We want to build our own paramotor engine, for heavier pilots and tandem schools who find the small engines too weak and the big ones too heavy on the back. Plan on 1,500 a year. It's a premium product: weight and trust count for more than price, but I do watch the cost. It has to hold full power through a ten-minute climb on a 35 °C day, live with dust, drizzle and constant shaking, and be properly silenced, because launch fields have neighbours. Pump petrol only.

The propeller and frame exist already. The propeller takes 18 kW at about 2,700 rpm, pushes with up to 765 N, and fits on six M6 bolts on a 60 mm circle with a 25 mm pilot. The frame takes four M8 screws at the corners of a rectangle 172 mm wide and 164 mm high. The propeller cage is centred 185 mm above the lower pair, give or take 10 mm. Between and above the mounts the frame is open, with 60 mm free towards the pilot. Seen from behind, stay within 780 mm wide and 600 mm high. The harness is balanced for 15.7 kg of engine, starting gear included.

Pilots start it with a button from the frame's 12 V battery, or by hand when that is flat, with no more than 220 N of pull. The propeller must stand still at idle, up to 2,000 rpm. Wear parts should come off with ordinary hand tools. We're a small engine builder: tooling has to pay for itself at this volume, and two fitters do all the assembly at a bench with a small oven.

# The design

## What the propeller and frame demand

18 kW at 2,700 rpm is 64 Nm at the propeller. Its 765 N acts 185 mm above the lower mounts, so the upper pair takes 765 × 185 / 164 = 863 N, or 431 N of push each. The lower pair is pulled with 49 N each. Mass and width decide most of the rest.

## Getting 18 kW out of little metal

| Choice | Taken | Alternative at the brief's limits | Why it loses |
|---|---|---|---|
| Speed | 7,800 rpm, geared down | Two-stroke turning at propeller speed | At 7.5 bar mean pressure it needs 533 cc |
| Cycle | Two-stroke, 185 cc | Four-stroke at 7,800 rpm and 10 bar | 277 cc, plus valve gear and an oil system |
| Reduction | Ribbed belt | Gear pair | Needs a sealed oil housing and hardened, ground gears |
| Cylinder | 27° above level | Upright | Fins reach 55 mm forward; the propeller shaft's rear end is at 43 mm |
| Exhaust | Wrapped under the engine | Straight | 976 mm from port to the end of the narrowing cone; 780 mm allowed |

Bore 66 and stroke 54 mm sweep 184.7 cc. At 130 turns a second, 18 kW needs 18,000 / (130 × 184.7e-6) = 7.5 bar. Oil in the petrol lubricates the engine. Mist reaches the big end through slots in the rod and the main bearings through 6 mm drillings.

## From crank to propeller

The belt's cords run about 1.2 mm outside the 126 and 44 mm pulleys, which gives 128.4 / 46.4 = 2.77:1, or 2,820 rpm at the propeller. The belt pulls with 64 / 0.0642 = 997 N, or 83 N on each of twelve ribs. Taking both strands together as 1.6 times that, the shafts see 1.6 kN. Belt and bearing life at that load must be worked out.

The large pulley runs on two 6004 bearings on an eccentric shaft. Its 6 mm offset moves the pulley centre between about 94 and 106 mm from the crank, to slacken or tension the belt. A slit in the cast upright grips the shaft with two M6 screws. Thrust passes through shoulders all the way to the upright, so it doesn't rely on that grip.

The crank is pressed together from two forged halves, because the rod then needs no split big end. It runs in 6205 bearings. Flywheel and clutch hub sit on keyed 1:5 tapers.

## Still at idle, and two ways to start

Two sprung shoes, 1 mm clear of the drum at rest, leave the propeller free at idle. I estimate that they lift at 2,400 rpm.

Both starters drive one ring on the flywheel: an 11-tooth pinion on its 82 outer teeth, and the cord reel's pawls in six inner notches. A 3.5 mm hole, 16 mm below the piston's highest position, bleeds compression into the exhaust at cranking speed. The recoil starter reaches 43 mm behind the frame's mounting face.

## A pipe that returns the charge

The exhaust opens for 186° of crank turn. A wave runs 0.89 m from the bore to the middle of the narrowing cone and back; at 540 m/s that takes 3.3 ms, or 155° at 7,800 rpm. It returns about when the transfer ports close, and pushes escaped charge home.

The diameter changes along the way, so header and chamber are pressed half shells of 0.8 mm sheet, steel for the header and titanium for the chamber. Two joints with bronze bushes and springs let the chamber move on its three rubber mounts without bending the header.

## Pieces and how they are made

At 1,500 a year, I expect permanent moulds for gravity casting and simple press tools to pay, and high-pressure dies not to.

| Pieces | Material | Process | What it asks of the shape |
|---|---|---|---|
| Case halves, upright | A356 | Gravity die cast, machined | 2° draft, 1.5 mm stock |
| Cylinder | A356 | Cast round a sand core, bored, plated | Parting through the bore, tapered fins |
| Head; piston | A356; AlSi12CuNiMg | Gravity die cast, machined | Fins and bosses along the pull |
| Crank halves | 42CrMo4 | Forged, turned, hardened, ground | Draft, grinding stock |
| Rod; crankpin, piston pin | 16MnCr5 | Forged; turned; all case hardened and ground | 25 mm blends from rod shank to eyes |
| Drum; clutch hub | C45 | Forged; turned | Seats open to the tool |
| Eccentric shaft | 42CrMo4 | Turned on two centres | Spanner flats |
| Pulley, propeller plate | 6061-T6 | Turned, drilled, anodised | Bearing seats from one end |
| Support, exhaust bracket, starter carrier | 6061-T6 | Laser cut, anodised | Flat; fits reamed |
| Starter ring | C45 | Laser cut, hobbed, hardened | Teeth clear all round |
| Header; chamber | DC01; titanium grade 2 | Drawn, trimmed, welded, coated | Open halves |
| Exhaust tabs, exhaust flanges, tail pipe | S235; from the chamber on, titanium grade 2 | Laser cut; mandrel bent | Flat plates; bend over 1.5 diameters |
| Airbox; reel | PP; PA6-GF30 | Moulded | Even walls, draft |
| Silencer caps, outlet ring | 6061-T6 | Turned, drilled, ring tapped | Round, open bores |
| Base and intake gaskets, filter | Aramid gasket sheet, foam | Steel-rule die | Flat |

The model still gives the piston as A356 and the gaskets as card; both must change.

## Bought in

Bearings, seals, rings, needle cages, belt, springs, rubber mounts, reed valve, 28 mm diaphragm carburettor, flywheel, coil, 12 V geared starter, carbon silencer tube, safety wire and fasteners. None is worth making at this volume.

## Order on the bench

1. Press the crank together round the rod. Set the bearings into warmed case halves, close them on the crank, then fit the seals from outside.
2. Fit piston, studs, cylinder and head.
3. Add the support on its dowels, then electric starter, flywheel, coil, ring and recoil starter.
4. Fit reed valve, flange, insulator and carburettor.
5. Add upright, clutch, drum, eccentric, pulley, belt and propeller plate.
6. Hang header and chamber, with the silencer already on it, hook the springs and tie in their wires.
7. Push on the airbox and screw it to its stay.

## Checked against the brief

- **Mass 15.7 kg:** to be tested; I estimate 15.6 kg. With a steel chamber it would be 16.1 kg. The excess would be in the crank, main bearings, upright and pulley hub, which I won't thin. So the chamber and all that is welded to it, which would be about 1.2 kg of steel, are titanium: 1.2 × (1 − 4.5 / 7.85) = 0.5 kg less, at a higher price. The silencer's outlet ring and screws add 0.04 kg. That makes 16.1 − 0.5 + 0.04 = 15.6 kg, still an estimate, so the first engine must be weighed.
- **18 kW:** to be tested. The ports are sized for about 7.7 bar, with nothing to spare in the transfers.
- **Propeller speed and bolts:** bolts met; six M6 on 60 mm, 25 mm pilot. Speed open, 4% high: at 2,700 rpm the engine turns 7,470 rpm and 18 kW takes 7.8 bar, above what the ports are sized for. The large pulley must grow to about 132 mm, with a longer belt.
- **765 N of thrust:** to be tested. The upper mounts see 431 N / 707 mm² = 0.6 N/mm²; their life under vibration is unproven.
- **Frame screws and cage centre:** met; 172 × 164 mm, and 185 mm with about 6 mm of belt adjustment either way.
- **Size:** met; about 695 × 535 mm of the 780 × 600 mm, and 43 mm of the 60 mm behind the mounts.
- **Hand pull 220 N:** to be tested; estimated at 180 to 190 N.
- **Still up to 2,000 rpm:** to be tested.
- **Ten-minute climb at 35 °C:** to be tested. The main bearings' 0.04 mm grip is gone at about 97 °C (0.04 / (52 × 10e-6) = 77 K above 20 °C); beyond that they rely on retaining compound, whose hold when hot isn't shown.
- **12 V:** met by the starter's rating; whether its 400 W crank the engine fast enough is to be tested. The frame has to supply a relay for the button.
- **Pump petrol:** to be tested. The compression of (184.7 + 17.7) / 17.7 = 11.4:1 must not make it knock.
- **Silencing:** to be tested. The outlet elbow is the narrowest place, with a 19.6 mm bore. The chamber's titanium wall is lighter than a steel one and lets about 5 dB more sound through (20 × log(7.85 / 4.5) = 4.8).
- **Hand tools:** met for packing, linings, filter and belt; missed for crank seals and all ball bearings, which need pullers, a press or heat. The buyer must say whether a workshop may do those. The silencer's packing is behind three M5 screws, which hold the outlet cap to a tapped ring inside the sleeve; rivets would have to be drilled out. The clutch linings come off with their shoes, once the belt, the eccentric shaft with its pulley, the crank nut and the drum are off. The drum's bearings slide on the crank with 0.01 mm of play, because a seat 0.01 mm tight would need a puller. A test must show that the clamped rings don't creep. The filter is behind three screws. The belt needs the propeller off, two clamp screws loosened and a 27 mm spanner.
- **Dust, drizzle and shaking:** to be tested. The recoil reel is open to grass and dirt and needs a guard, which isn't in the model yet. A broken exhaust spring could fly into the propeller, so each of the seven has a 0.8 mm steel wire through its coils, tied through the hook holes at both ends, with 2 to 3 mm of slack so that the joints can still move. The model shows these wires from tab to tab, without the knots and the slack. How the chamber's titanium sleeve wears on its bronze bush is unproven. Bronze also grows faster, so their 0.2 mm of play is gone at about 370 °C (0.2 / (64 × 9e-6) = 347 K above 20 °C). Beyond that the joint moves only between bush and header, where the play grows. Its running temperature must be measured and the play set to suit.
- **Cost:** not costed; tooling and pieces must be quoted first.
- **Two fitters, small oven:** not shown; the crank also needs a press, and assembly has to be timed.

One more weak spot: the press fits take 0.020 to 0.025 mm of the main bearings' play of about 0.03 mm when cold. A tighter seat would hold when hotter but could preload them. C4 play starts at 0.023 mm, so what is left must be worked out with the tolerances.

design.py (build123d, millimetres) builds the pieces and their assembly, and ends with product, the parts list, where each made piece names the folder of its shop programs. Part 1 of 4:

FILE: design.py
"""Paramotor engine: 185 cc two-stroke with two starters, clutch, belt reduction, tuned pipe and silencer.

Engine frame: origin on the crank axis in the crankcase joint, x to the right, y up, z toward the propeller.
"""
import math
from functools import cache

from build123d import *


# Layout
CRANK_HEIGHT = 271.8
BORE, STROKE, ROD_LENGTH = 66, 54, 110
BORE_HEADING, INTAKE_HEADING, INTAKE_OFFSET = 153, 55, 4
THROW = STROKE / 2
DRAFT, STOCK = 2, 1.5  # on castings
SEAT, CASE_GRIP, PULLEY_GRIP = 0.01, 0.04, 0.035  # interference of a bearing with steel, and in aluminium, where it holds to 97 and 89 C
GASKET = 0.5
PITCH = {5: 0.8, 6: 1, 8: 1.25, 12: 1.75}

# Crankcase
CHAMBER_R, CHAMBER_Z, CASE_R, CASE_Z, BOSS_R, SEAL_BOSS_R, BOSS_Z = 47, 26, 53, 31, 33, 28, 52
DECK, DECK_W, DECK_Z = 78.5, 92, 39
CASE_FINS = [(70, 65), (55, 57)]  # height above the crank, reach
REED_FACE, REED_W, REED_POCKET = 88, 50, (34, 38)
PULSE_PORT, REED_BOSS_Z = (-7.5, 61), 24  # feeds crankcase pulses to the fuel pump
REED_SCREWS = [(x, y) for x in (-16, 16) for y in (-26, 26)]
POST_R, POST_ANGLES, POST_D = 62, (42, 108, 222, 318), 20
CASE_SCREW_R, CASE_SCREW_ANGLES, DECK_SCREW, CASE_SCREW_SEAT = 58, (85, 206, 273, 345), (47, 62), 27
CASE_WEBS = [(42, 9.5, 76, 33), (42, 7, 61, 30), (77, 9, 60, 30), (85, 7.5, 58, 30), (108, 9.5, 61, 30), (199, 6, 61, 30), (213, 7, 63, 30), (222, 9.5, 61, 30),
             (273, 7.5, 58, 30), (318, 9.5, 61, 30), (345, 7.5, 58, 30)]  # heading, half width, reach, height
MAIN_BEARING, SEAL, END_FLOAT, LEAD_IN = (25, 52, 15), (25, 40, 7), 0.3, 0.6
OIL_HOLE, CHANNEL_FLOOR = (6, 41.5), 31.5  # diameter, depth along the crank: leads fuel mist from the transfer channel behind each main bearing
STUDS = [(x, y) for x in (-35, 35) for y in (-30, 30)]
STUD_LENGTH, STUD_DEPTH = 150, 16
POST_THREAD, CASE_THREAD, REED_THREAD, DOWEL_DEPTH = 23, 15, 13, 8
RING_DOWEL = (8.2, 10, 10)  # bore, outside, length: two of them round the support's screws centre it on the crank
SLOT_PLAY = 0.6  # the second of two dowels lies in a slot that points to the first and is this much longer than wide

# Crank, rod and piston
WEB_R, WEB_IN, WEB_OUT, CRANKPIN_D, CRANKPIN_GRIP = 45, 9, 25, 20, 0.08
WEB_NECK, WEB_SLOPE, CRANKPIN_BORE, CRANK_BORE = 19, 15, 10, (14, 48)  # half width beside the pin; slope of the counterweight's shoulders; bore: diameter, end
JOURNAL_FILLET = 1  # at the root of each main journal; the corner radius of a 6205
CRANK_NUT_H, CRANK_TIP, CRANK_THREAD, RELIEF = 12, 1.5, (12, 1.25), (10.2, 2.5)
TAPER, KEY_W, KEY_LENGTH, KEY_FLOOR = 1 / 5, 5, 10, 8.5  # flywheel and clutch hub are drawn onto 1:5 tapers
BIG_END, SMALL_END, ROD_W, ROD_BLEND = (26, 35), (20, 27), 16, 25  # eyes: bore, outside; blend: the radius from the shank into each eye
OIL_SLOT, SMALL_END_HOLE, WASHER_NOTCH = (25, 2.5, 23), 4, 9  # slot: the cutter's diameter, width and distance from the pin
PISTON_D, LAND_D, CROWN, SKIRT, PIN_D, PIN_BORE, PIN_LENGTH = 65.92, 65.6, 39, 31, 16, 10, 52
SKIRT_TAPER = [(-12, PISTON_D), (6, 65.86), (24, 65.76)]  # height, diameter: smaller toward the hot crown
PIN_RELIEF = (30, 31)  # diameter, distance from the axis: flats round the pin bosses in place of an oval skirt
RING_Z, RING_H, RING_ROOT_D, LAND_Z = (33, 28), 1.5, 60.4, SKIRT_TAPER[-1][0]
PEG, PEG_DEPTH, PEG_ANGLES = (1.5, 4), 2.6, (165, 195)  # keep the ring gaps away from the ports
PIN_CLIP = (16.8, 1.1)  # groove for a DIN 472 ring 16 x 1

# Cylinder and head; heights from the crank axis
BASE, TOP, SPIGOT_D, SPIGOT_END = DECK + GASKET, 177, 74, 61
FIN_HEIGHTS = (85.5, 96.5, 108, 120, 131, 141, 151, 161, 171)
FIN_REACH = (40, 52, 60, 62, 62, 62, 62, 62, 62)  # on the intake side
FIN_EXHAUST, FIN_Z, FIN_ROOT, FIN_TIP = 79, 55, 4.2, 2.5
TRANSFER_W, TRANSFER_Z, PORT_FLOOR, TRANSFER_TOP, EXHAUST_TOP = 34, (37.5, 47), 122, 135, 147  # ports
EXHAUST_W, EXHAUST_CORNER, BORE_LEAD = 44, 8, (1.5, 2.6)  # lead: the chamfer that closes the rings, wide and long
PLATING = 0.04  # nickel and silicon carbide that is left on the finished bore
TRANSFER_AIM, BLEED_D, BLEED_HEIGHT, BLEED_LEAN = (35, 20), 3.5, 160, 30  # window walls aimed away from the exhaust; decompression hole
BLEED_SPOT = (5, 4.5)  # diameter and depth of the cast face that its drill starts on
PORT_FACE, PORT_HEIGHT, PORT_D, PORT_STUDS, PORT_THREAD = 84, 121, 34, [(0, -32), (0, 32)], 12
HEAD_PLATE, HEAD_SHIFT, HEAD_T = (138, 100), 8, 5.5
HEAD_FINS, HEAD_FIN_PITCH, HEAD_FIN_HEIGHT, HEAD_FIN_DROP = 15, 9, 57, 14
HEAD_FIN_ROOT, HEAD_FIN_TIP = 4, 2.8
NUT_SEAT, PLUG_SEAT, PLUG_THREAD = 26, 35, (14, 1.25)  # M14 x 1.25 plug, 19 reach
DOME_D, DOME_H, O_RING, O_GROOVE = 44, 16, (72, 2), (74.6, 3, 1.5)  # chamber and seal

# Clutch and belt drive
UPRIGHT_T, UPRIGHT_Z, UPRIGHT_BOSS_D, PINCH_Y, PINCH_Z, PINCH_W, SLIT = 8, 90, 44, 22, (62, 80), 30, 2
YOKE_T, YOKE_SEAT, FOOT_SEAT = 18, 20, 10  # a deep yoke ties the boss to the upper screws; heights of the screws' seats
CENTRES, LARGE_D, SMALL_D = 100, 126, 44
BELT_Z, RIBS, RIB_PITCH, RIB_DEPTH, RIB_ROOT, RIB_ANGLE, BELT_T = 110, 12, 2.34, 2, 0.55, 40, 3  # ISO 9982 profile PJ
HUB_Z, HUB_ARM, SHOE_Z, SHOE_T, SHOE_R, LINING, SHOE_GAP = 64, (22, 7.5), 73, 8, (20, 43.5), 3, 1  # clutch
SHOE_PIVOT, SHOE_ARC, LINING_ARC, SHOE_ANCHOR = (33, 22), (30, 170), (45, 168), (19.5, 19)
DRUM_D, DRUM_Z, DRUM_WEB, DRUM_END = 100, 70, (91.5, 94), 127
DRUM_BEARING, DRUM_BEARING_Z, DRUM_CLIP, CAP_GROOVE = (15, 32, 9), 98, (33.7, 1.3), (33.2, 120.5, 123.5)  # groove: diameter, from, to
DRUM_SLIDE = 0.01  # play of the drum's bearings on the crank, so that the drum comes off without a puller
PULLEY_BEARING, JOURNAL_Z, PULLEY_CLIP, HEAVY_WASHER = (20, 42, 12), 101, (44.5, 1.85), (13, 26, 5)
ECCENTRIC, ECCENTRIC_D, ECCENTRIC_BORE, ECCENTRIC_END, ECCENTRIC_FLATS, COLLAR_R, JOURNAL_THREAD = 6, 30, (22, 86), 43, 27, 20, 28
JOURNAL_RECESS = (13, 10)  # diameter, depth: the thread starts below it, so that the centre screw has a length to stretch
RIM_W, RIM_IN_R, PULLEY_WEB, PULLEY_HUB_R = 30, 58.5, 5, (26, 41)  # hub behind and before the web
WINDOW_D, WINDOW_R, PULLEY_TURN = 27, 44.5, -4
PROP_FACE, PROP_PCD, PROP_THREAD, PILOT_D, PLATE_D, PLATE_T = 146, 60, 17, 25, 80, 5  # propeller face: 6 x M6 on 60, pilot 25; a propeller comes with longer bolts

# Support and starters
SUPPORT_Z, SUPPORT_T, BRACKET_T, FLYWHEEL_GAP = -62, 10, 4, 1.5
BRACKET_WASHER = (8.4, 16, 6)  # thick, so that the bracket's screws have a length to stretch
SUPPORT_OUTLINE = [(-100, -135, 13), (-73, -135, 13), (-73, -101, 2), (-64, -105, 5), (-55, -96, 5), (0, -104, 200), (55, -96, 20), (100, -101, 14), (108, -40, 30),
                   (108, 0, 20), (128, 35, 12), (124, 66, 12), (92, 99, 14), (45, 71, 30), (-45, 71, 30), (-92, 99, 14), (-105, 76, 12), (-64, 30, 30), (-62, -32, 20), (-100, -78, 14)]
COIL_WINDOW = [(26, -40, 0), (26, -59, 3), (34, -59, 3), (45, -75, 5), (33, -84, 5), (22, -93, 5)]
FRAME_MOUNTS = [(x, y) for x in (-86, 86) for y in (-85, 79)]
SPACERS, SPACER_THREAD = [(x, y) for x in (-55, 55) for y in (-54, 54)], 17
ARM_RECESS, TIE_HOLE = ((-71, -69), 45, 20, 16, 5), (-66, -97)  # middle, angle, length, width, depth
COIL_SCREWS, COIL_GAP = [(-35, -51), (35, -51)], 0.45
LEAD_Z, LEAD_OFFSET = -84, -11  # clips on two spacers hold the plug lead off the flywheel
BRACKET_SCREWS = [(113, 59), (93, -50)]
BRACKET_OUTLINE = [(83, -61, 8), (150, -72, 30), (190, -90, 14), (236, -46, 16), (122, 80, 8), (102, 64, 6), (104, 48, 6), (127, 22, 12), (127, -14, 12), (104, -36, 12), (83, -39, 8)]
BRACKET_WINDOW = [(142, -52, 6), (186, -62, 6), (192, -32, 6), (146, 4, 6)]
FLYWHEEL_D, FLYWHEEL_Z, FLYWHEEL_HUB, FLYWHEEL_END = 100, -54, -70, -96
MODULE, RING_TEETH, PINION_TEETH, RING_T, RING_SCREW_R, RING_BORE_R, NOTCH_R, NOTCHES = 1.5, 82, 11, 4, 42, 28.5, 34.5, 6
RING_DOWEL_AT, RING_PIN, TOOTH_LEAD = (44, 15), (4, 10), 2  # radius and angle of two pins that centre the ring; depth of the vee that points its teeth
STARTER_R, STARTER_ANGLE, STARTER_D, STARTER_THROW, STARTER_NOSE_D = 90, 14, 52, 8, 24
STARTER_EARS, STARTER_STAY, STAY_T = [(116, 43), (97, -10)], (57, -15), 3
REEL_Z, REEL_D, REEL_HUB_R, REEL_FLANGES, REEL_END, REEL_WALL, POST_PIN_D = -101.5, 110, 27, (-8.5, -18), -30, 2.5, 12  # recoil starter
PAWL_PIVOT, PAWL_POST_D, PAWL_LENGTH, PAWL_PIN, PAWL_REST, PAWL_SWING, PAWL_T = 18, 8, 22, 9, 98, 30.5, 4
DRAG_R, DRAG_T, DRAG_LAG, DRAG_GAP = 27, 1.5, 14, 1.2  # lag: how far it falls behind the reel to swing the pawls out
NOTCH_FACE, PAWL_IDLE = 58, 18  # where a notch ends; how far the reel turns before a pawl meets it
SPIRAL_EYES, SPIRAL_W, KEEPER_T, REEL_THREAD, REEL_FACE_T, CORD_HOLE = (15, 36), 8, 0.5, 16.5, 3.5, 4.5  # the cord is knotted inside the hub
POST_RECESS = (5.5, 6)  # diameter, depth: the threads start below it, so that the post's screws have a length to stretch
CARRIER_Z, CARRIER_T, CORD_GUIDE = -132, 5, (30, 66)

# Intake; z from the reed face
REED_T, MANIFOLD, INSULATOR_T, CARB_BODY, CARB_BORE, CARB_LENGTH, CARB_SPIGOT_D, THROTTLE_Z = 3, (60, 68, 10), 7, (56, 38), 28, 35, 35, 9
THROTTLE_TURN, LEVER_R, CABLE_X, CABLE_LEAN = 75, 19, 47, 40  # the cable leans toward the pilot, past the airbox
REED_LENGTH, REED_HALF = 32, 15.5
CARB_SCREWS, CARB_SEAT, CLAMP_W = [(-21, 10), (21, -10)], 28, 9
AIRBOX = [(-53, 142), (-52, 165), (-47, 196), (-41, 216), (-30, 234), (0, 252), (32, 260), (65, 263), (100, 259), (135, 246), (165, 227), (190, 201), (204, 172), (203, 143),
          (193, 121), (178, 104), (167, 95), (152, 97), (132, 101), (112, 112), (92, 126), (72, 137), (45, 138), (10, 131), (-22, 129), (-44, 130)]
AIRBOX_FOCUS, AIRBOX_WALL = (47, 170), 2.2
AIRBOX_SIDE = [(0, 0, 1, 3), (18, 1, 0.99, 9), (34, 2, 0.94, 27), (46, 3, 0.865, 45)]  # height, inset, scale, lean of the wall 100 from the focus
AIRBOX_CROWN = [(46, 3, 0.845, 40), (54, 3, 0.77, 55), (60, 3, 0.63, 72), (63, 3, 0.42, 86)]
SCALLOP, AIRBOX_SEAM = ((8, 106), 62, 80, 38), ((75, 176), -15)  # centre, radius at the floor and at the face, floor; point, angle
NECK_Z, NECK_D = (68, 72.5), 44
FILTER, FILTER_AT, FILTER_TURN, FILTER_FLOOR, FILTER_COVER_T = (150, 66, 10), (68, 200), -10, 65, 2  # a foam panel between two grilles on the airbox's back
GRILLE_PITCH, GRILLE_BAR, FILTER_POST_D, FILTER_POSTS = 13, 3, 8.5, [(x, 0) for x in (-52, 0, 52)]
FILTER_INSERT = (3, 4, 6)  # thread, outside, length: brass, heat-set in each post, since the cover comes off at each service
AIRBOX_LUG, AIRBOX_STAY_SCREWS, INSERT = (92, 148), [(40, 60), (61, 71)], (5, 6, 8)  # a stay keeps the airbox from turning or coming off
AIRBOX_STAY = [(32, 52, 5), (47, 52, 4), (47, 63, 3), (69, 63, 6), (69, 98, 20), (105, 152, 7), (87, 161, 7), (32, 72, 12)]

# Exhaust; a path's rows are length or bend radius, turn to the left, diameter at its end
SHEET, SEAM_FLANGE, SEAM_R = 0.8, 8.5, 2.5
PORT_GASKET, PORT_FLANGE_T, PORT_COLLAR, PORT_END = 1, 5, (9, 15), 36
PORT_FIT = (38, 42, 46)  # spigot, bush and sleeve diameters
HEADER_PATH = [(8, 0, 38), (40, -63, 38), (12, 0, 38), (72, 90, 44), (82, 90, 54), (130, 23, 62)]
JOINT_FIT, JOINT_COLLAR, JOINT_END, JOINT_PLAY = (60, 64, 70), (12, 17), 42, 0.2
CONE_LENGTH, BELLY_D, BELLY_R, BELLY_TURN, BAFFLE_LENGTH, BAFFLE_D = 175, 104, 180, 31, 268, 33
TAIL_D, TAIL_WALL, TAIL_R, NECK_TURN, TAIL_TURN, TAIL_END = 26, 1.2, 42, -21, -156, 15
TAIL_SPIGOT, CORE_GROWTH = 10, 2.5  # the hot core slides on the pipe's end
TAB_T, HOOK_TAB_T, WELD_GAP = 3, 2, 0.1
DOUBLER, DOUBLER_ARC, DOUBLER_SLOT = (24, 1.5), 66, (16, 5)  # length and thickness of a forked patch beside each spring anchor
EXHAUST_MOUNTS, MOUNT_LENGTH = [(-86, -121), (142, 20), (208, -55)], 40
SPRING_WIRE, HOOK_R, HOOK_HOLE, SPRING_SPAN = 2, 5, 5, 64  # span: between the centres of the hooks
PORT_HOOK, ANCHOR_HOOK, ANCHOR_Z = (24, 27), 11.5, 67
JOINT_SPRING_R, JOINT_SPRING_Z, JOINT_SPRING_ANGLES = 48, 18, (6, 126, 246)

# Silencer; z from the inlet face
CAN_D, CAN_WALL, CAN_Z, CAP_D, CAP_LAP, CORE_D = 70, 1, (7, 368), 75, 12, 28
CAN_STUD_R, CAN_STUD_ANGLES, RIVET_ANGLES, TAIL_FLANGE = 26, (-15, 105, 225), (50, 170, 290), (65, 3)
OUTLET_RING, SCREW_SPOT = (58, 67.9), (10.5, 0.4)  # ring: bore, outside; flats under the outlet cap's screws: diameter, depth
OUTLET_END, ELBOW_D, ELBOW_WALL, ELBOW_R, ELBOW_TURN, ELBOW_ROLL, ELBOW_ENDS = 381, 22, 1.2, 45, 85, 132, (9, 16)
BAND_Z, BAND_W, BAND_T, LINER_T, BAND_BOLT, BAND_EAR, BAND_BEND_R = 260, 20, 1, 2, 38, 47, 2
BAND_SLOTS, BAND_SLOT_W = [(20, 95), (110, 185), (200, 290)], 13  # from and to, in degrees round the band

ADD, CUT, COMMON = Mode.ADD, Mode.SUBTRACT, Mode.INTERSECT
FOOT = (Align.CENTER, Align.CENTER, Align.MIN)
ORIGIN = [(0, 0)]


def polar(radius, angle):
    return radius * math.cos(math.radians(angle)), radius * math.sin(math.radians(angle))


def ring_of(radius, count, start=0):
    return [polar(radius, start + 360 * k / count) for k in range(count)]


def facing(heading):
    """A frame whose z points along a heading in the engine's plane, and whose y points to the propeller."""
    return Plane((0, 0, 0), (*polar(1, heading + 90), 0), (*polar(1, heading), 0)).location


def onward(size, turn=0):
    """One step along a pipe: a straight of that length, or a bend of that radius."""
    if not turn:
        return Pos(0, 0, size)
    radius = math.copysign(size, turn)
    return Pos(radius, 0, 0) * Rot(0, turn, 0) * Pos(-radius, 0, 0)


def xy(place):
    return place.position.X, place.position.Y


def path_length(size, turn):
    return size * math.radians(abs(turn)) if turn else size


def header_station(run):
    """Frame and diameter of the header, so far from its start."""
    place, d = PORT * Pos(0, 0, PORT_END), HEADER_PATH[0][2]
    for size, turn, end_d in HEADER_PATH:
        part = min(run / path_length(size, turn), 1)
        if part > 1e-9:
            place, d = place * (onward(size, turn * part) if turn else onward(size * part)), d + (end_d - d) * part
        run -= path_length(size, turn)
    return place, d


FLIP = Rot(0, 180, 0)
TILT, AXIS = Rot(0, 0, BORE_HEADING - 90), facing(BORE_HEADING)  # y and z along the bore
REED_TILT = Rot(0, 0, INTAKE_HEADING - 90) * Pos(INTAKE_OFFSET, 0)
INTAKE = facing(INTAKE_HEADING) * Pos(-INTAKE_OFFSET, 0, REED_FACE)
CYLINDER_PORT = Pos(-PORT_FACE, PORT_HEIGHT) * facing(180)
PORT = TILT * CYLINDER_PORT
BLEED = Pos(-BORE / 2, BLEED_HEIGHT) * facing(90 - BLEED_LEAN)
HEADER_LENGTH = sum(path_length(size, turn) for size, turn, _ in HEADER_PATH)
JOINT = header_station(HEADER_LENGTH)[0]
BELLY = JOINT * Pos(0, 0, JOINT_END + CONE_LENGTH)
BAFFLE = BELLY * onward(BELLY_R, BELLY_TURN)
TAIL = BAFFLE * onward(BAFFLE_LENGTH) * onward(TAIL_R, NECK_TURN)
SILENCER = TAIL * onward(TAIL_R, TAIL_TURN) * onward(TAIL_END - TAIL_SPIGOT - TAIL_FLANGE[1])
POSTS = [polar(POST_R, a) for a in POST_ANGLES]
DOWELS = POSTS[1::2]
CASE_SCREWS = [polar(CASE_SCREW_R, a) for a in CASE_SCREW_ANGLES] + [xy(TILT * Pos(s * DECK_SCREW[0], DECK_SCREW[1])) for s in (-1, 1)]
PROP_BOLTS, WINDOWS = ring_of(PROP_PCD / 2, 6, 30), ring_of(WINDOW_R, 6)
RING_PINS = ring_of(RING_DOWEL_AT[0], 2, RING_DOWEL_AT[1])
RING_SCREWS, CAN_STUDS = ring_of(RING_SCREW_R, 3), [polar(CAN_STUD_R, a) for a in CAN_STUD_ANGLES]
STARTER_AT, PINION_AT = polar(STARTER_R, STARTER_ANGLE), polar(MODULE * (RING_TEETH + PINION_TEETH) / 2, STARTER_ANGLE)
GROOVES = [(k - (RIBS - 1) / 2) * RIB_PITCH for k in range(RIBS)]
DOME_R = (DOME_D ** 2 / 4 + DOME_H ** 2) / (2 * DOME_H)
SUPPORT_BACK, UPRIGHT_FACE = SUPPORT_Z - SUPPORT_T, BOSS_Z + YOKE_SEAT
BEARING_Z, SEAL_Z = CHAMBER_Z + END_FLOAT / 2, BOSS_Z - SEAL[2]
DRUM_NUT_Z = DRUM_BEARING_Z + 2 * DRUM_BEARING[2]
MANIFOLD_Z = 2 * GASKET + REED_T
INSULATOR_Z = MANIFOLD_Z + MANIFOLD[2] + GASKET
CARB_Z = INSULATOR_Z + INSULATOR_T + GASKET
BAND_R = CAN_D / 2 + LINER_T
BAND_GAP = math.degrees(math.acos((BAND_R - TAB_T - BAND_T - BAND_BEND_R) / (BAND_R + BAND_T + BAND_BEND_R)))


# Features that many pieces share

def turned(profile, mode=ADD, on=Location(), at=ORIGIN):
    """Revolves (radius, z) points about z."""
    with BuildPart(mode=Mode.PRIVATE) as body:
        with BuildSketch(Plane.XZ):
            Polygon(*profile, align=None)
        revolve(axis=Axis.Z)
    with Locations(*[on * Pos(x, y) for x, y in at]):
        add(body.part, mode=mode)

def rounds(d, z0, z1, at=ORIGIN, mode=ADD, on=Location(), draft=0):
    """Bosses or holes along z; with draft they narrow upward."""
    low, height = min(z0, z1), abs(z1 - z0)
    with Locations(*[on * Pos(x, y, low) for x, y in at]):
        if draft:
            Cone(d / 2, d / 2 - height * math.tan(math.radians(draft)), height, align=FOOT, mode=mode)
        else:
            Cylinder(d / 2, height, align=FOOT, mode=mode)


def block(x0, x1, y0, y1, z0, z1, mode=ADD, on=Location(), corner=0, draft=0):
    with BuildSketch(Plane(on * Pos((x0 + x1) / 2, (y0 + y1) / 2, z0))) as plan:
        RectangleRounded(x1 - x0, y1 - y0, corner) if corner else Rectangle(x1 - x0, y1 - y0)
    extrude(plan.sketch, z1 - z0, taper=draft, mode=mode)


def tapped(d, depth, z, at=ORIGIN, on=Location(), pitch=None):
    """Blind threads down from z, with the tap drill's room under them."""
    pitch = pitch or PITCH[d]
    core, floor = round(d - pitch + 0.01, 1) / 2, z - depth - 2 * pitch
    turned([(0, z), (d / 2, z), (d / 2, z - depth), (core, z - depth), (core, floor), (0, floor - core * math.tan(math.radians(20)))], CUT, on, at)

def outline(points, mode=ADD):
    """A polygon of (x, y, corner radius) in the open sketch."""
    with BuildSketch() as plan:
        Polygon(*[p[:2] for p in points], align=None)
        for x, y, radius in points:
            if radius:
                fillet(plan.vertices().sort_by_distance((x, y, 0))[0], radius)
    face = plan.face()
    add(face if face.normal_at().Z > 0 else -face, mode=mode)


def circles(d, at=ORIGIN, mode=ADD):
    with Locations(*at):
        Circle(d / 2, mode=mode)


def link(a, ra, b, rb):
    """Two circles and the tangents between them, in the open sketch."""
    heading = math.degrees(math.atan2(b[1] - a[1], b[0] - a[0]))
    spread = math.degrees(math.acos((ra - rb) / math.dist(a, b)))
    rim = lambda centre, radius, angle: Vector(*centre) + Vector(*polar(radius, heading + angle))
    with BuildSketch() as plan:
        with BuildLine():
            near = ThreePointArc(rim(a, ra, spread), rim(a, ra, 180), rim(a, ra, -spread))
            far = ThreePointArc(rim(b, rb, -spread), rim(b, rb, 0), rim(b, rb, spread))
            Line(near @ 1, far @ 0)
            Line(far @ 1, near @ 0)
        make_face()
    add(plan.sketch)


def dowel_slot(d, dowels):
    """The seat of the second of two dowels."""
    (x0, y0), (x1, y1) = dowels
    with BuildSketch(mode=Mode.PRIVATE) as plan, Locations((x1, y1)):
        SlotOverall(d + SLOT_PLAY, d, rotation=math.degrees(math.atan2(y1 - y0, x1 - x0)))
    return plan.face()


def sector(inner, outer, start, end):
    with BuildSketch() as plan:
        with BuildLine():
            a, b = (CenterArc((0, 0), r, start, end - start) for r in (outer, inner))
            Line(a @ 0, b @ 0)
            Line(a @ 1, b @ 1)
        make_face()
    add(plan.sketch)


def teeth(count, backlash=0.1):
    """A 20 degree involute gear in the open sketch, with a tooth on +x."""
    pitch_r = MODULE * count / 2
    base_r = pitch_r * math.cos(math.radians(20))
    involute = lambda r: math.sqrt(max(r / base_r, 1) ** 2 - 1) - math.acos(min(base_r / r, 1))
    half = lambda r: math.degrees((math.pi * MODULE / 2 - backlash) / (2 * pitch_r) + involute(pitch_r) - involute(r))
    radii = [pitch_r + MODULE * k for k in (-1.25, -0.1, 1)]
    flanks = [(r, -half(r)) for r in radii] + [(r, half(r)) for r in radii[::-1]]
    Polygon(*[polar(r, a + 360 * k / count) for k in range(count) for r, a in flanks], align=None)


def handed(shape, side):
    """The rear one of a pair is the front one's mirror image, turned over."""
    return shape if side > 0 else shape.mirror(Plane.YZ)


def bush_profile(bore, outside, length):
    return [(bore / 2, 0), (outside / 2, 0), (outside / 2, length), (bore / 2, length)]


def make_turned(profile):
    with BuildPart() as piece:
        turned(profile)
    return piece.part


@cache
def make_ring(bore, outside, length):
    return make_turned(bush_profile(bore, outside, length))


# Crankcase

@cache
def case_outside(side):
    """The outer skin of a half as cast, with its machining stock."""
    top = (BOSS_Z if side > 0 else -SUPPORT_Z) + STOCK
    with BuildPart() as skin:
        rounds(2 * CASE_R, -STOCK, CASE_Z, draft=DRAFT)
        fillet(skin.edges().sort_by(Axis.Z)[-1], 4)
        rounds(2 * BOSS_R, -STOCK, SEAL_Z + 1, draft=DRAFT)
        rounds(2 * SEAL_BOSS_R, -STOCK, BOSS_Z + STOCK, draft=DRAFT)
        block(-41, 41, 20, 60, -STOCK, CASE_Z, on=TILT, corner=6, draft=DRAFT)
        block(-DECK_W / 2, DECK_W / 2, 47, DECK + 3, -STOCK, DECK_Z, on=TILT, corner=4, draft=DRAFT)
        block(-24, 24, 10, DECK + 3, -STOCK, BOSS_Z - 0.5, on=TILT, corner=4, draft=DRAFT)
        for height, reach in CASE_FINS:
            block(-reach, -30, height - 2.6, height + 2.6, -STOCK, CASE_Z - 3, on=TILT, corner=2, draft=DRAFT)
        block(-DECK_SCREW[0] - 7, -30, CASE_FINS[1][0], CASE_FINS[0][0], -STOCK, CASE_Z - 4, on=TILT, draft=DRAFT)
        block(-REED_W / 2, REED_W / 2, 30, REED_FACE - 4, -STOCK, REED_BOSS_Z, on=REED_TILT, corner=4, draft=DRAFT)
        block(-REED_W / 2, REED_W / 2, REED_FACE - 20, REED_FACE + 2.5, -STOCK, 34, on=REED_TILT, corner=3, draft=DRAFT)
        rounds(POST_D, -STOCK, top, POSTS, draft=DRAFT)
        rounds(16, -STOCK, CASE_Z + 1, CASE_SCREWS, draft=DRAFT)
        for angle, half, reach, height in CASE_WEBS:  # fill the nooks beside the bosses
            block(reach - 16, reach, -half, half, -STOCK, height, on=Rot(0, 0, angle), draft=DRAFT)
    return skin.part


@cache
def case_room():
    """Crank chamber, bearing pocket, transfer channel, cylinder throat and reed pocket as cast."""
    with BuildPart() as room:
        rounds(2 * CHAMBER_R + 1, -STOCK, CHAMBER_Z + 0.5, draft=DRAFT)
        fillet(room.edges().sort_by(Axis.Z)[-1], 2)
        rounds(MAIN_BEARING[1] - 2.5, CHAMBER_Z, CHAMBER_Z + MAIN_BEARING[2] - 1.2, draft=DRAFT)
        rounds(SEAL[1] - 2, CHAMBER_Z, BOSS_Z - 4, draft=DRAFT)
        block(-33, 33, 20, 55, -STOCK, CHAMBER_Z + 0.5, on=TILT, corner=4, draft=DRAFT)
        block(-TRANSFER_W / 2 - 2, TRANSFER_W / 2 + 2, CHANNEL_FLOOR, DECK + 14, -STOCK, TRANSFER_Z[1], on=TILT, corner=5, draft=DRAFT)
        block(-REED_POCKET[0] / 2 - 1, REED_POCKET[0] / 2 + 1, 20, REED_FACE + 12, -STOCK, REED_POCKET[1] / 2, on=REED_TILT, corner=4, draft=DRAFT)
        with BuildPart(mode=Mode.PRIVATE) as throat:
            rounds(SPIGOT_D - 2, 51, DECK + 12, on=AXIS * Pos(0, -STOCK, 0))
            block(-45, 45, 51, DECK + 12, -STOCK, DECK_Z, COMMON, TILT, draft=DRAFT)
        add(throat.part)
    return room.part


BEARING_SEAT_R, BEARING_FLOOR = (MAIN_BEARING[1] - CASE_GRIP) / 2, BEARING_Z + MAIN_BEARING[2]
CRANK_TUNNEL = [(0, 0), (BEARING_SEAT_R + LEAD_IN, 0), (BEARING_SEAT_R + LEAD_IN, CHAMBER_Z + 0.5), (BEARING_SEAT_R, CHAMBER_Z + 0.5 + LEAD_IN), (BEARING_SEAT_R, BEARING_FLOOR), (SEAL[1] / 2, BEARING_FLOOR),
                (SEAL[1] / 2, BOSS_Z - LEAD_IN), (SEAL[1] / 2 + LEAD_IN, BOSS_Z), (0, BOSS_Z)]  # the seal goes in from outside


@cache
def make_case(side):
    """Front (1) or rear (-1) half; the screws pass through the rear one."""
    top = BOSS_Z if side > 0 else -SUPPORT_Z
    with BuildPart() as case:
        add(case_outside(side))
        add(case_room(), mode=CUT)
        block(-120, 120, -120, DECK, 0, top, COMMON, TILT)
        block(-40, 40, -10, 50, 0, 10, CUT, INTAKE)
        rounds(2 * BOSS_R, BOSS_Z, BOSS_Z + STOCK, mode=CUT)
        turned(CRANK_TUNNEL, CUT)
        rounds(OIL_HOLE[0], 0, CHANNEL_FLOOR + 5, [(0, OIL_HOLE[1])], CUT, AXIS)
        rounds(SPIGOT_D + 0.2, SPIGOT_END - 1, DECK, mode=CUT, on=AXIS)
        tapped(8, STUD_DEPTH + 2, DECK, [p for p in STUDS if p[1] > 0], AXIS)
        tapped(5, REED_THREAD, 0, [p for p in REED_SCREWS if p[1] > 0], INTAKE)
        tapped(8, POST_THREAD, top, POSTS)
        rounds(5 - SEAT if side < 0 else 5.02, 0, DOWEL_DEPTH, DOWELS, CUT)
        rounds(4.8, DOWEL_DEPTH, DOWEL_DEPTH + 1, DOWELS, CUT)
        if side > 0:
            tapped(6, CASE_THREAD, 0, [(-x, y) for x, y in CASE_SCREWS], FLIP)
        else:
            rounds(RING_DOWEL[1] - SEAT, top - RING_DOWEL[2] / 2, top, DOWELS, CUT)
            rounds(6.6, 0, top, CASE_SCREWS, CUT)
            rounds(11, CASE_SCREW_SEAT, top, CASE_SCREWS, CUT)
            rounds(5, 0, REED_BOSS_Z, [PULSE_PORT], CUT, REED_TILT)
    return handed(case.part, side)


# Crank, rod and piston

CRANK_SEATS = {1: (HUB_Z - 1, DRUM_BEARING_Z - 5, DRUM_NUT_Z), -1: (-FLYWHEEL_Z - 1, -FLYWHEEL_HUB - 1.5, HEAVY_WASHER[2] - FLYWHEEL_HUB)}  # start and end of the taper, face of the nut
JOURNAL_R = (MAIN_BEARING[0] + SEAT) / 2


def taper_r(side, z):
    return JOURNAL_R - (abs(z) - CRANK_SEATS[side][0]) * TAPER / 2


def relief_z(side):
    """Where the thread's relief begins."""
    return DRUM_NUT_Z - RELIEF[1] if side > 0 else CRANK_SEATS[side][1]


def crank_profile(side, grind=0):
    """Web, main journal, taper, the drum's seat and M12 x 1.25 end; grind is the stock on the journal, its shoulder and the seats."""
    start, stop, nut = CRANK_SEATS[side]
    journal, nose, thread, end = JOURNAL_R + grind, (DRUM_BEARING[0] - DRUM_SLIDE) / 2 + grind, CRANK_THREAD[0] / 2, nut + CRANK_NUT_H + CRANK_TIP
    seat = [(nose + 1, stop), (nose, stop + 1), (nose, relief_z(side))] if side > 0 else []
    return [(0, WEB_IN), (WEB_R, WEB_IN), (WEB_R, WEB_OUT - 1), (WEB_R - 1, WEB_OUT), (16, WEB_OUT), (16, CHAMBER_Z + grind), (journal, CHAMBER_Z + grind), (journal, start),
            (taper_r(side, stop) + grind, stop), *seat, (thread, relief_z(side)), (thread, end - 1), (thread - 1, end), (0, end)]


def web_waste():
    """What the forging leaves out of a round web. A neck round the pin remains, and a counterweight for the big end and a quarter of the piston."""
    far, back, height, fall = WEB_R + 15, WEB_IN - STOCK, WEB_OUT - WEB_IN + 4 * STOCK, math.tan(math.radians(WEB_SLOPE))
    half = [(far, -far, 0), (far, -far * fall, 0), (WEB_NECK, -WEB_NECK * fall, 20), (WEB_NECK, THROW + WEB_NECK + 1.5, WEB_NECK - 1)]
    with BuildPart() as waste:
        rounds(2 * far - 16, back, back + height)
        with BuildSketch(Plane.XY.offset(back)):
            outline(half + [(-x, y, r) for x, y, r in half[::-1]])
        extrude(amount=height, taper=5, mode=CUT)
    return waste.part


def key_place(side):
    """On the floor of the keyway, z pointing out of it."""
    return Pos(0, KEY_FLOOR, CRANK_SEATS[side][0] + 3 + KEY_LENGTH / 2) * Rot(-90, 0, 0)


def make_crank(side):
    with BuildPart() as crank:
        turned(crank_profile(side))
        fillet(crank.edges().filter_by_position(Axis.Z, CHAMBER_Z, CHAMBER_Z).sort_by(SortBy.LENGTH)[0], JOURNAL_FILLET)
        turned(bush_profile(RELIEF[0], DRUM_BEARING[0], RELIEF[1]), CUT, Pos(0, 0, relief_z(side)))
        rounds(CRANKPIN_D - CRANKPIN_GRIP, WEB_IN, WEB_OUT, [(0, THROW)], CUT)
        add(web_waste(), mode=CUT)
        rounds(CRANK_BORE[0], WEB_IN, CRANK_BORE[1], mode=CUT)
        with BuildSketch(Plane(key_place(side))):
            SlotOverall(KEY_LENGTH, KEY_W, rotation=90)  # DIN 6885 key 5 x 5
        extrude(amount=KEY_W, mode=CUT)
    return crank.part


def pin_profile(d, bore, length):
    return [(bore / 2, 0), (d / 2 - 0.5, 0), (d / 2, 1), (d / 2, length - 1), (d / 2 - 0.5, length), (bore / 2, length)]


def make_crankpin():
    return make_turned(pin_profile(CRANKPIN_D, CRANKPIN_BORE, 2 * WEB_OUT))


def make_piston_pin():
    return make_turned(pin_profile(PIN_D, PIN_BORE, PIN_LENGTH))


def make_thrust_washer():
    """Notched, so that fuel mist reaches the ends of the needles."""
    with BuildPart() as washer:
        with BuildSketch():
            Circle(BIG_END[1] / 2 - 1)
            circles(CRANKPIN_D + 0.3, mode=CUT)
            circles(WASHER_NOTCH, ring_of(BIG_END[1] / 2 - 1.5, 3), CUT)
        extrude(amount=0.8)
    return washer.part


@cache
def rod_forging():
    """Two eyes and an I-section shank that blends into them, drafted both ways from the middle."""
    eyes = [(BIG_END[1] + 1, 0), (SMALL_END[1] + 1, ROD_LENGTH)]
    with BuildPart() as forging:
        with BuildSketch() as plan:
            Polygon((-10.5, 0), (10.5, 0), (8, ROD_LENGTH), (-8, ROD_LENGTH), align=None)
            for d, y in eyes:
                circles(d - 0.1, [(0, y)])
            fillet(plan.vertices().filter_by_position(Axis.Y, 1, ROD_LENGTH - 1), ROD_BLEND)
        extrude(amount=4.5, taper=7)
        fillet(forging.edges().group_by(Axis.Z)[-1], 1.5)
        with BuildSketch(Plane.XY.offset(4.5)):
            link((0, 29), 5.5, (0, ROD_LENGTH - 24), 4)
        extrude(amount=-2.5, taper=20, mode=CUT)
        for d, y in eyes:
            rounds(d, 0, ROD_W / 2 + 1, [(0, y)], draft=6)
        mirror(about=Plane.XY)
    return forging.part


SMALL_END_TOP = Pos(0, ROD_LENGTH + SMALL_END[1] / 2 + 0.5) * Rot(-90, 0, 0)


def make_rod():
    """Fuel mist reaches the needles through two slots in the big end and a hole in the small end."""
    cutter, width, reach = OIL_SLOT
    with BuildPart() as rod:
        add(rod_forging())
        Box(60, 3 * ROD_LENGTH, ROD_W, mode=COMMON)
        for (bore, _), y in ((BIG_END, 0), (SMALL_END, ROD_LENGTH)):
            rounds(bore, -ROD_W, ROD_W, [(0, y)], CUT)
        rounds(cutter, -width / 2, width / 2, ring_of(reach, 2), CUT)
        rounds(SMALL_END_HOLE, -8, 1, mode=CUT, on=SMALL_END_TOP)
    return rod.part


@cache
def piston_room():
    with BuildPart() as room:
        rounds(BORE - 7, -SKIRT - STOCK, CROWN - 6, draft=DRAFT)
        fillet(room.edges().sort_by(Axis.Z)[-1], 10)
        for way in (1, -1):  # pin bosses, carried up to the crown
            near = [Plane(Pos(0, way * y, 0) * Rot(90, 0, 0)) for y in (9, BORE / 2)]
            with BuildPart(mode=Mode.PRIVATE) as boss:
                with BuildSketch(near[0]):
                    link((0, 0), 12, (0, CROWN + 6), 13.5)
                extrude(amount=-way * 25)
                split(bisect_by=Plane((0, way * 11.5, 0), z_dir=(0, way, math.tan(math.radians(DRAFT)))))
            add(boss.part, mode=CUT)
    return room.part


PISTON_PROFILE = [(0, -SKIRT), (PISTON_D / 2 - 0.5, -SKIRT), (PISTON_D / 2, 1 - SKIRT), *[(d / 2, z) for z, d in SKIRT_TAPER], (LAND_D / 2, LAND_Z), (LAND_D / 2, CROWN), (0, CROWN)]
PEGS = [Rot(0, 0, a) * Pos(RING_ROOT_D / 2, 0, z + RING_H / 2 + 0.05) * Rot(0, 90, 0) for a, z in zip(PEG_ANGLES, RING_Z)]


def make_piston():
    """Origin on the pin."""
    with BuildPart() as piston:
        turned(PISTON_PROFILE)
        add(piston_room(), mode=CUT)
        for z, peg in zip(RING_Z, PEGS):
            turned(bush_profile(RING_ROOT_D, BORE, RING_H + 0.1), CUT, Pos(0, 0, z))
            rounds(PEG[0], -PEG_DEPTH, 1, mode=CUT, on=peg)
        across = Rot(90, 0, 0)
        rounds(PIN_D + 0.02, -BORE, BORE, mode=CUT, on=across)
        for way in (1, -1):
            rounds(PIN_RELIEF[0], way * PIN_RELIEF[1], way * BORE, mode=CUT, on=across)
            rounds(PIN_CLIP[0], way * (PIN_LENGTH / 2 + 0.1), way * (PIN_LENGTH / 2 + 0.1 + PIN_CLIP[1]), mode=CUT, on=across)
    return piston.part


# Cylinder and head

def port_oval(grow=0):
    """The exhaust port's flange, in the open sketch."""
    for stud in PORT_STUDS:
        link((0, 0), PORT_D / 2 + 6 + grow, stud, 9 + grow)


@cache
def cylinder_outside():
    """y along the bore, parted on z = 0, with its machining stock."""
    up, lean = Rot(-90, 0, 0), math.tan(math.radians(DRAFT))
    with BuildPart() as skin:
        block(-42.6, 42.6, BASE - 2, TOP + 2, 0, 29, draft=1)
        rounds(14, BASE - 2, TOP + 2, STUDS[::2], on=up)
        rounds(BORE + 14, BASE - 2, TOP + 2, on=up)
        block(-DECK_W / 2, DECK_W / 2, BASE - 3, FIN_HEIGHTS[0], 0, DECK_Z, draft=1)
        with BuildPart(mode=Mode.PRIVATE) as bulge:  # over the transfer passage
            with BuildSketch(Plane.YZ):
                outline([(BASE - 2, 0, 0), (TRANSFER_TOP + 8, 0, 0), (TRANSFER_TOP + 6, BOSS_Z, 24), (BASE - 2, BOSS_Z, 0)])
            extrude(amount=26, both=True)
            with BuildSketch(Plane.XZ):
                outline([(-25, -1, 0), (25, -1, 0), (23, BOSS_Z + 1, 9), (-23, BOSS_Z + 1, 9)])
            extrude(amount=-TOP, mode=COMMON)
        add(bulge.part)
        block(-27, 6, BASE + 3, BASE + 15, 0, BOSS_Z + 2, corner=3, draft=1)  # name pad
        block(1.5 - FIN_EXHAUST, 5.5 - FIN_EXHAUST, FIN_HEIGHTS[0], FIN_HEIGHTS[-1], 0, 8, draft=3)  # ties the fin tips
        block(-2.4, 2.4, TRANSFER_TOP, FIN_HEIGHTS[-1], 0, 46, draft=1)  # rib between the upper fins
        fins = []
        for y, reach in zip(FIN_HEIGHTS, FIN_REACH):
            z = FIN_Z if y > PORT_FLOOR - 20 else BOSS_Z - 4
            with BuildPart(mode=Mode.PRIVATE) as fin:
                with BuildSketch(Plane.YZ):
                    tip = FIN_ROOT - (FIN_ROOT - FIN_TIP) * z / FIN_Z
                    Polygon((y - FIN_ROOT / 2, 0), (y + FIN_ROOT / 2, 0), (y + tip / 2, z + 1), (y - tip / 2, z + 1), align=None)
                extrude(amount=FIN_EXHAUST + 1, both=True)
                with BuildSketch(Plane.XZ):
                    outline([(-FIN_EXHAUST, 0, 0), (reach, 0, 0), (reach - 3, z, 26), (4 - FIN_EXHAUST, z, 34)])
                extrude(amount=-TOP, mode=COMMON)
            fins.append(fin.part)
        add(fins)
        with BuildPart(mode=Mode.PRIVATE) as duct:
            with BuildSketch(Plane(CYLINDER_PORT * Pos(0, 0, -18))):
                port_oval()
            extrude(amount=21)
            block(-PORT_FACE - 3, 18 - PORT_FACE, BASE, TOP, 0, 45, COMMON, draft=DRAFT)
            for x, y, w, h in ((-36, (PORT_FLOOR + EXHAUST_TOP) / 2, 22, 30), (10 - PORT_FACE, PORT_HEIGHT + 2.5, 22.5, 24)):
                with BuildSketch(Plane.YZ.offset(x)), Locations((y, 0)):
                    Ellipse(w, h)
            loft()
        add(duct.part)
        rounds(SPIGOT_D + 3, SPIGOT_END - 2.5, BASE, on=up)
        with BuildSketch(Plane.YZ):  # draft on both ends
            Polygon((SPIGOT_END - 2.5, 0), (TOP + 2, 0), (TOP + 1, 60), (SPIGOT_END - 1, 60), align=None)
        extrude(amount=100, both=True, mode=COMMON)
        mirror(about=Plane.XY)
    return skin.part

@cache
def cylinder_core():
    """Bore, two transfer passages and the exhaust duct, with their prints, and the decompression hole's spot face."""
    inner, outer = TRANSFER_Z
    with BuildPart() as core:
        with BuildSketch(Plane.YZ):
            outline([(BASE - 8, inner, 0), (PORT_FLOOR, inner, inner - BORE / 2), (PORT_FLOOR, 10, 0), (TRANSFER_TOP, 10, 0), (TRANSFER_TOP, outer, 16), (BASE - 8, outer, 0)])
        extrude(amount=TRANSFER_W, both=True)
        with BuildSketch(Plane.XZ):
            near, far = ([(x, outer + 1, 0), (x, inner, 0), (x + (inner - 10) * math.tan(math.radians(aim)), 10, 0)] for x, aim in zip((-TRANSFER_W / 2, TRANSFER_W / 2), TRANSFER_AIM))
            outline(near + far[::-1])
        extrude(amount=-TOP, mode=COMMON)
        mirror(about=Plane.XY)
        rounds(BORE - 2, SPIGOT_END - 25, TOP + 25, on=Rot(-90, 0, 0))
        window = (PORT_FLOOR + EXHAUST_TOP) / 2, EXHAUST_TOP - PORT_FLOOR, EXHAUST_W, EXHAUST_CORNER
        for x, (y, height, width, corner) in ((-15, window), (-BORE / 2 - 1, window), (-PORT_FACE - 1, (PORT_HEIGHT, PORT_D - 0.4, PORT_D - 0.4, PORT_D / 2 - 0.7))):
            with BuildSketch(Plane.YZ.offset(x)), Locations((y, 0)):
                RectangleRounded(height, width, corner)
        loft(ruled=True)
        rounds(PORT_D + 2, 0.5, 22, on=CYLINDER_PORT)
        rounds(BLEED_SPOT[0], -BLEED_SPOT[1], 10, on=BLEED, draft=-DRAFT)
    return core.part


BARE_R = BORE / 2 + PLATING  # the aluminium under the plating

@cache
def make_cylinder():
    up = Rot(-90, 0, 0)
    with BuildPart() as cylinder:
        add(cylinder_outside())
        add(cylinder_core(), mode=CUT)
        block(-PORT_FACE, 100, SPIGOT_END, TOP, -70, 70, COMMON)
        turned([(SPIGOT_D / 2, 0), (100, 0), (100, BASE), (SPIGOT_D / 2, BASE)], CUT, up)
        turned([(0, SPIGOT_END), (BARE_R + BORE_LEAD[0], SPIGOT_END), (BARE_R, SPIGOT_END + BORE_LEAD[1]), (BARE_R, TOP), (0, TOP)], CUT, up)
        rounds(9, 0, TOP, STUDS, CUT, up)
        rounds(BLEED_D, -24, 5, mode=CUT, on=BLEED)  # into the exhaust duct, so that the cord pulls the piston over
        tapped(8, PORT_THREAD, 0, PORT_STUDS, CYLINDER_PORT)
    return cylinder.part


@cache
def head_casting():
    """z along the bore from the joint face; the fins reach further on the exhaust side."""
    w, h = HEAD_PLATE
    left, right = HEAD_SHIFT - w / 2, HEAD_SHIFT + w / 2
    with BuildPart() as head:
        fins = []
        for k in range(HEAD_FINS):
            x = (k + 1 - HEAD_FINS // 2) * HEAD_FIN_PITCH
            top = HEAD_FIN_HEIGHT - HEAD_FIN_DROP * (k / (HEAD_FINS // 2) - 1) ** 2
            with BuildPart(mode=Mode.PRIVATE) as fin:
                with BuildSketch(Plane.XZ):
                    Polygon((x - HEAD_FIN_ROOT / 2, 5), (x + HEAD_FIN_ROOT / 2, 5), (x + HEAD_FIN_TIP / 2, top + 1), (x - HEAD_FIN_TIP / 2, top + 1), align=None)
                extrude(amount=h / 2, both=True)
                with BuildSketch(Plane.YZ):
                    outline([(2 - h / 2, 0, 0), (h / 2 - 2, 0, 0), (h / 2 - 7.5, top, 15), (7.5 - h / 2, top, 15)])
                extrude(amount=w, both=True, mode=COMMON)
            fins.append(fin.part)
        add(fins)
        pitch = HEAD_FIN_PITCH
        for x, y, reach, half, seat in [(round(x / pitch) * pitch, y, 1, 10, NUT_SEAT) for x, y in STUDS] + [(0, 0, 2, 14, PLUG_SEAT)]:  # towers from fin to fin, with room for the sockets
            block(x - 1.5 * pitch, x + 1.5 * pitch, y - half - 0.5, y + half + 0.5, seat + 1, HEAD_FIN_HEIGHT + 1, CUT, draft=-DRAFT)
            if y:
                block(x - 1.5 * pitch, x + 1.5 * pitch, *sorted((y, 2 * y)), seat + 8, HEAD_FIN_HEIGHT + 1, CUT)
            block(x - reach * pitch, x + reach * pitch, y - half, y + half, 0, seat + 1, draft=DRAFT)
        block(left, right, -h / 2, h / 2, -STOCK, HEAD_T, corner=7, draft=DRAFT)
        for x0, x1 in ((left + 1, -6 * pitch), (6 * pitch, right - 1)):  # pads at both ends
            block(x0, x1, -18, 18, 0, HEAD_T + 6, corner=2, draft=DRAFT)
        turned([(0, 0), (41, 0), (40, 8), (30, 11), (23, 19), (12, 23), (0, 23)])
        add(dome(1), mode=CUT)
    return head.part


def dome(stock=0):
    """The combustion chamber."""
    with BuildPart() as chamber, Locations((0, 0, DOME_H - DOME_R)):
        Sphere(DOME_R - stock)
    return chamber.part


@cache
def make_head():
    with BuildPart() as head:
        add(head_casting())
        split(bisect_by=Plane.XY)
        add(dome(), mode=CUT)
        d, width, depth = O_GROOVE
        turned(bush_profile(d - width, d + width, depth), CUT)
        rounds(9, 0, NUT_SEAT, STUDS, CUT)
        rounds(20, NUT_SEAT, HEAD_FIN_HEIGHT, STUDS, CUT)
        rounds(PLUG_THREAD[0], 0, PLUG_SEAT, mode=CUT)
        rounds(26, PLUG_SEAT, HEAD_FIN_HEIGHT, mode=CUT)
    return head.part


def make_base_gasket():
    with BuildPart() as gasket:
        with BuildSketch():
            RectangleRounded(DECK_W - 3, 2 * DECK_Z, 5)
            RectangleRounded(46, 2 * BOSS_Z - 1, 4)
            Circle(SPIGOT_D / 2 + 0.5, mode=CUT)
            RectangleRounded(TRANSFER_W + 1, 2 * TRANSFER_Z[1], 2, mode=CUT)
            circles(9, STUDS, CUT)
        extrude(amount=GASKET)
    return gasket.part


# Clutch and belt drive

def rib_grooves(d):
    """Profile points of the belt grooves, about the belt's middle."""
    top = RIB_ROOT / 2 + RIB_DEPTH * math.tan(math.radians(RIB_ANGLE / 2))
    return [(d / 2 - depth, BELT_Z + z + dz) for z in GROOVES for depth, dz in ((0, -top), (RIB_DEPTH, -RIB_ROOT / 2), (RIB_DEPTH, RIB_ROOT / 2), (0, top))]


UPRIGHT_SEATS = [(p, 19, YOKE_SEAT if p[1] > 0 else FOOT_SEAT) for p in POSTS] + [(STARTER_STAY, 14, YOKE_SEAT)]  # place, diameter and height of each screw's boss


@cache
def upright_casting():
    """Origin on the crank axis, on the face that bears on the case."""
    top, shaft = UPRIGHT_Z - BOSS_Z + STOCK, [(ECCENTRIC, CENTRES)]
    with BuildPart() as upright:
        with BuildSketch(Plane.XY.offset(-STOCK)):
            Polygon(POSTS[0], shaft[0], POSTS[1], align=None)
            offset(amount=8)
        extrude(amount=YOKE_T + STOCK, taper=DRAFT)
        rounds(DRUM_D + 4, UPRIGHT_T - 1, top, mode=CUT, draft=-DRAFT)
        for point, near, far in [(p, 28, 8.5) for p in POSTS] + [(STARTER_STAY, 27, 6), (shaft[0], 42, 20)]:
            with BuildSketch(Plane.XY.offset(-STOCK)):
                link((0, 0), near, point, far)
            extrude(amount=UPRIGHT_T + STOCK, taper=DRAFT)
        for point, d, seat in UPRIGHT_SEATS:
            rounds(d, -STOCK, seat + 1, [point], draft=DRAFT)
        rounds(UPRIGHT_BOSS_D + 1, -STOCK, top, shaft, draft=DRAFT)
        block(ECCENTRIC - PINCH_W / 2 - 1, ECCENTRIC + PINCH_W / 2 + 1, CENTRES, CENTRES + PINCH_Y + 9, -STOCK, top, corner=4, draft=DRAFT)
        with BuildPart(mode=Mode.PRIVATE) as rib:  # clears the drum
            block(ECCENTRIC - 9, ECCENTRIC + 9, DRUM_D / 2 + 6, CENTRES, 0, top - 3, corner=3, draft=DRAFT)
            split(bisect_by=Plane((0, DRUM_D / 2 + 8, YOKE_T), z_dir=(0, 1, -1)))
        add(rib.part)
        rounds(ECCENTRIC_D - 5, -STOCK, top, shaft, CUT, draft=-DRAFT)
        rounds(SEAL[1] + 1, -STOCK, UPRIGHT_T, mode=CUT, draft=-3)
    return upright.part


def pinch_place(z):
    """On the seat of a pinch screw, z pointing out."""
    return Pos(ECCENTRIC - PINCH_W / 2 + 2, CENTRES + PINCH_Y, z - BOSS_Z) * Rot(0, -90, 0)


@cache
def make_upright():
    top = UPRIGHT_Z - BOSS_Z
    with BuildPart() as upright:
        add(upright_casting())
        block(-80, 80, -80, 150, 0, top, COMMON)
        rounds(ECCENTRIC_D, 0, top, [(ECCENTRIC, CENTRES)], CUT)
        rounds(9, 0, top, POSTS, CUT)
        for point, d, seat in UPRIGHT_SEATS:
            rounds(d + 1, seat, top, [point], CUT)
        tapped(6, 12, YOKE_SEAT, [STARTER_STAY])
        block(ECCENTRIC - SLIT / 2, ECCENTRIC + SLIT / 2, CENTRES, 150, 0, top, CUT)
        for z in PINCH_Z:
            rounds(11, 0, 20, mode=CUT, on=pinch_place(z))
            rounds(6.6, 2 - PINCH_W / 2, 0, mode=CUT, on=pinch_place(z))
            rounds(6, -2 * PINCH_W, 0, mode=CUT, on=pinch_place(z))
    return upright.part


PULLEY_SHOULDER = JOURNAL_Z + 2 * PULLEY_BEARING[2]
JOURNAL_END = PULLEY_SHOULDER - 0.5
BARREL_PROFILE = [(0, ECCENTRIC_END), (ECCENTRIC_D / 2 - 1.01, ECCENTRIC_END), (ECCENTRIC_D / 2 - 0.01, ECCENTRIC_END + 1), (ECCENTRIC_D / 2 - 0.01, UPRIGHT_Z), (COLLAR_R, UPRIGHT_Z), (COLLAR_R, UPRIGHT_Z + 3), (0, UPRIGHT_Z + 3)]
JOURNAL_PROFILE = [(0, UPRIGHT_Z + 3), (13, UPRIGHT_Z + 3), (13, JOURNAL_Z), ((PULLEY_BEARING[0] + SEAT) / 2, JOURNAL_Z), ((PULLEY_BEARING[0] + SEAT) / 2, JOURNAL_END - 0.5), (PULLEY_BEARING[0] / 2 - 0.5, JOURNAL_END), (0, JOURNAL_END)]


def make_eccentric():
    """Origin on the journal's axis."""
    with BuildPart() as shaft:
        turned(BARREL_PROFILE, on=Pos(ECCENTRIC, 0))
        turned(JOURNAL_PROFILE)
        tapped(12, JOURNAL_THREAD, JOURNAL_END)
        rounds(JOURNAL_RECESS[0], JOURNAL_END - JOURNAL_RECESS[1], JOURNAL_END, mode=CUT)
        rounds(ECCENTRIC_BORE[0], ECCENTRIC_END, ECCENTRIC_BORE[1], [(ECCENTRIC, 0)], CUT)
        for way in (1, -1):
            block(-20, 20, way * (ECCENTRIC_FLATS / 2 + 3) - 3, way * (ECCENTRIC_FLATS / 2 + 3) + 3, ECCENTRIC_END, BOSS_Z - 1, CUT)
    return shaft.part


RIM = (BELT_Z - RIM_W / 2, BELT_Z + RIM_W / 2)
PULLEY_SEAT_R = (PULLEY_BEARING[1] - PULLEY_GRIP) / 2
PULLEY_BORE = [(9.5, PROP_FACE + PLATE_T), (9.5, PROP_FACE - 4), (18, PROP_FACE - 4), (18, PULLEY_SHOULDER), (PULLEY_SEAT_R, PULLEY_SHOULDER), (PULLEY_SEAT_R, RIM[0] + 2 * LEAD_IN), (PULLEY_SEAT_R + LEAD_IN, RIM[0])]
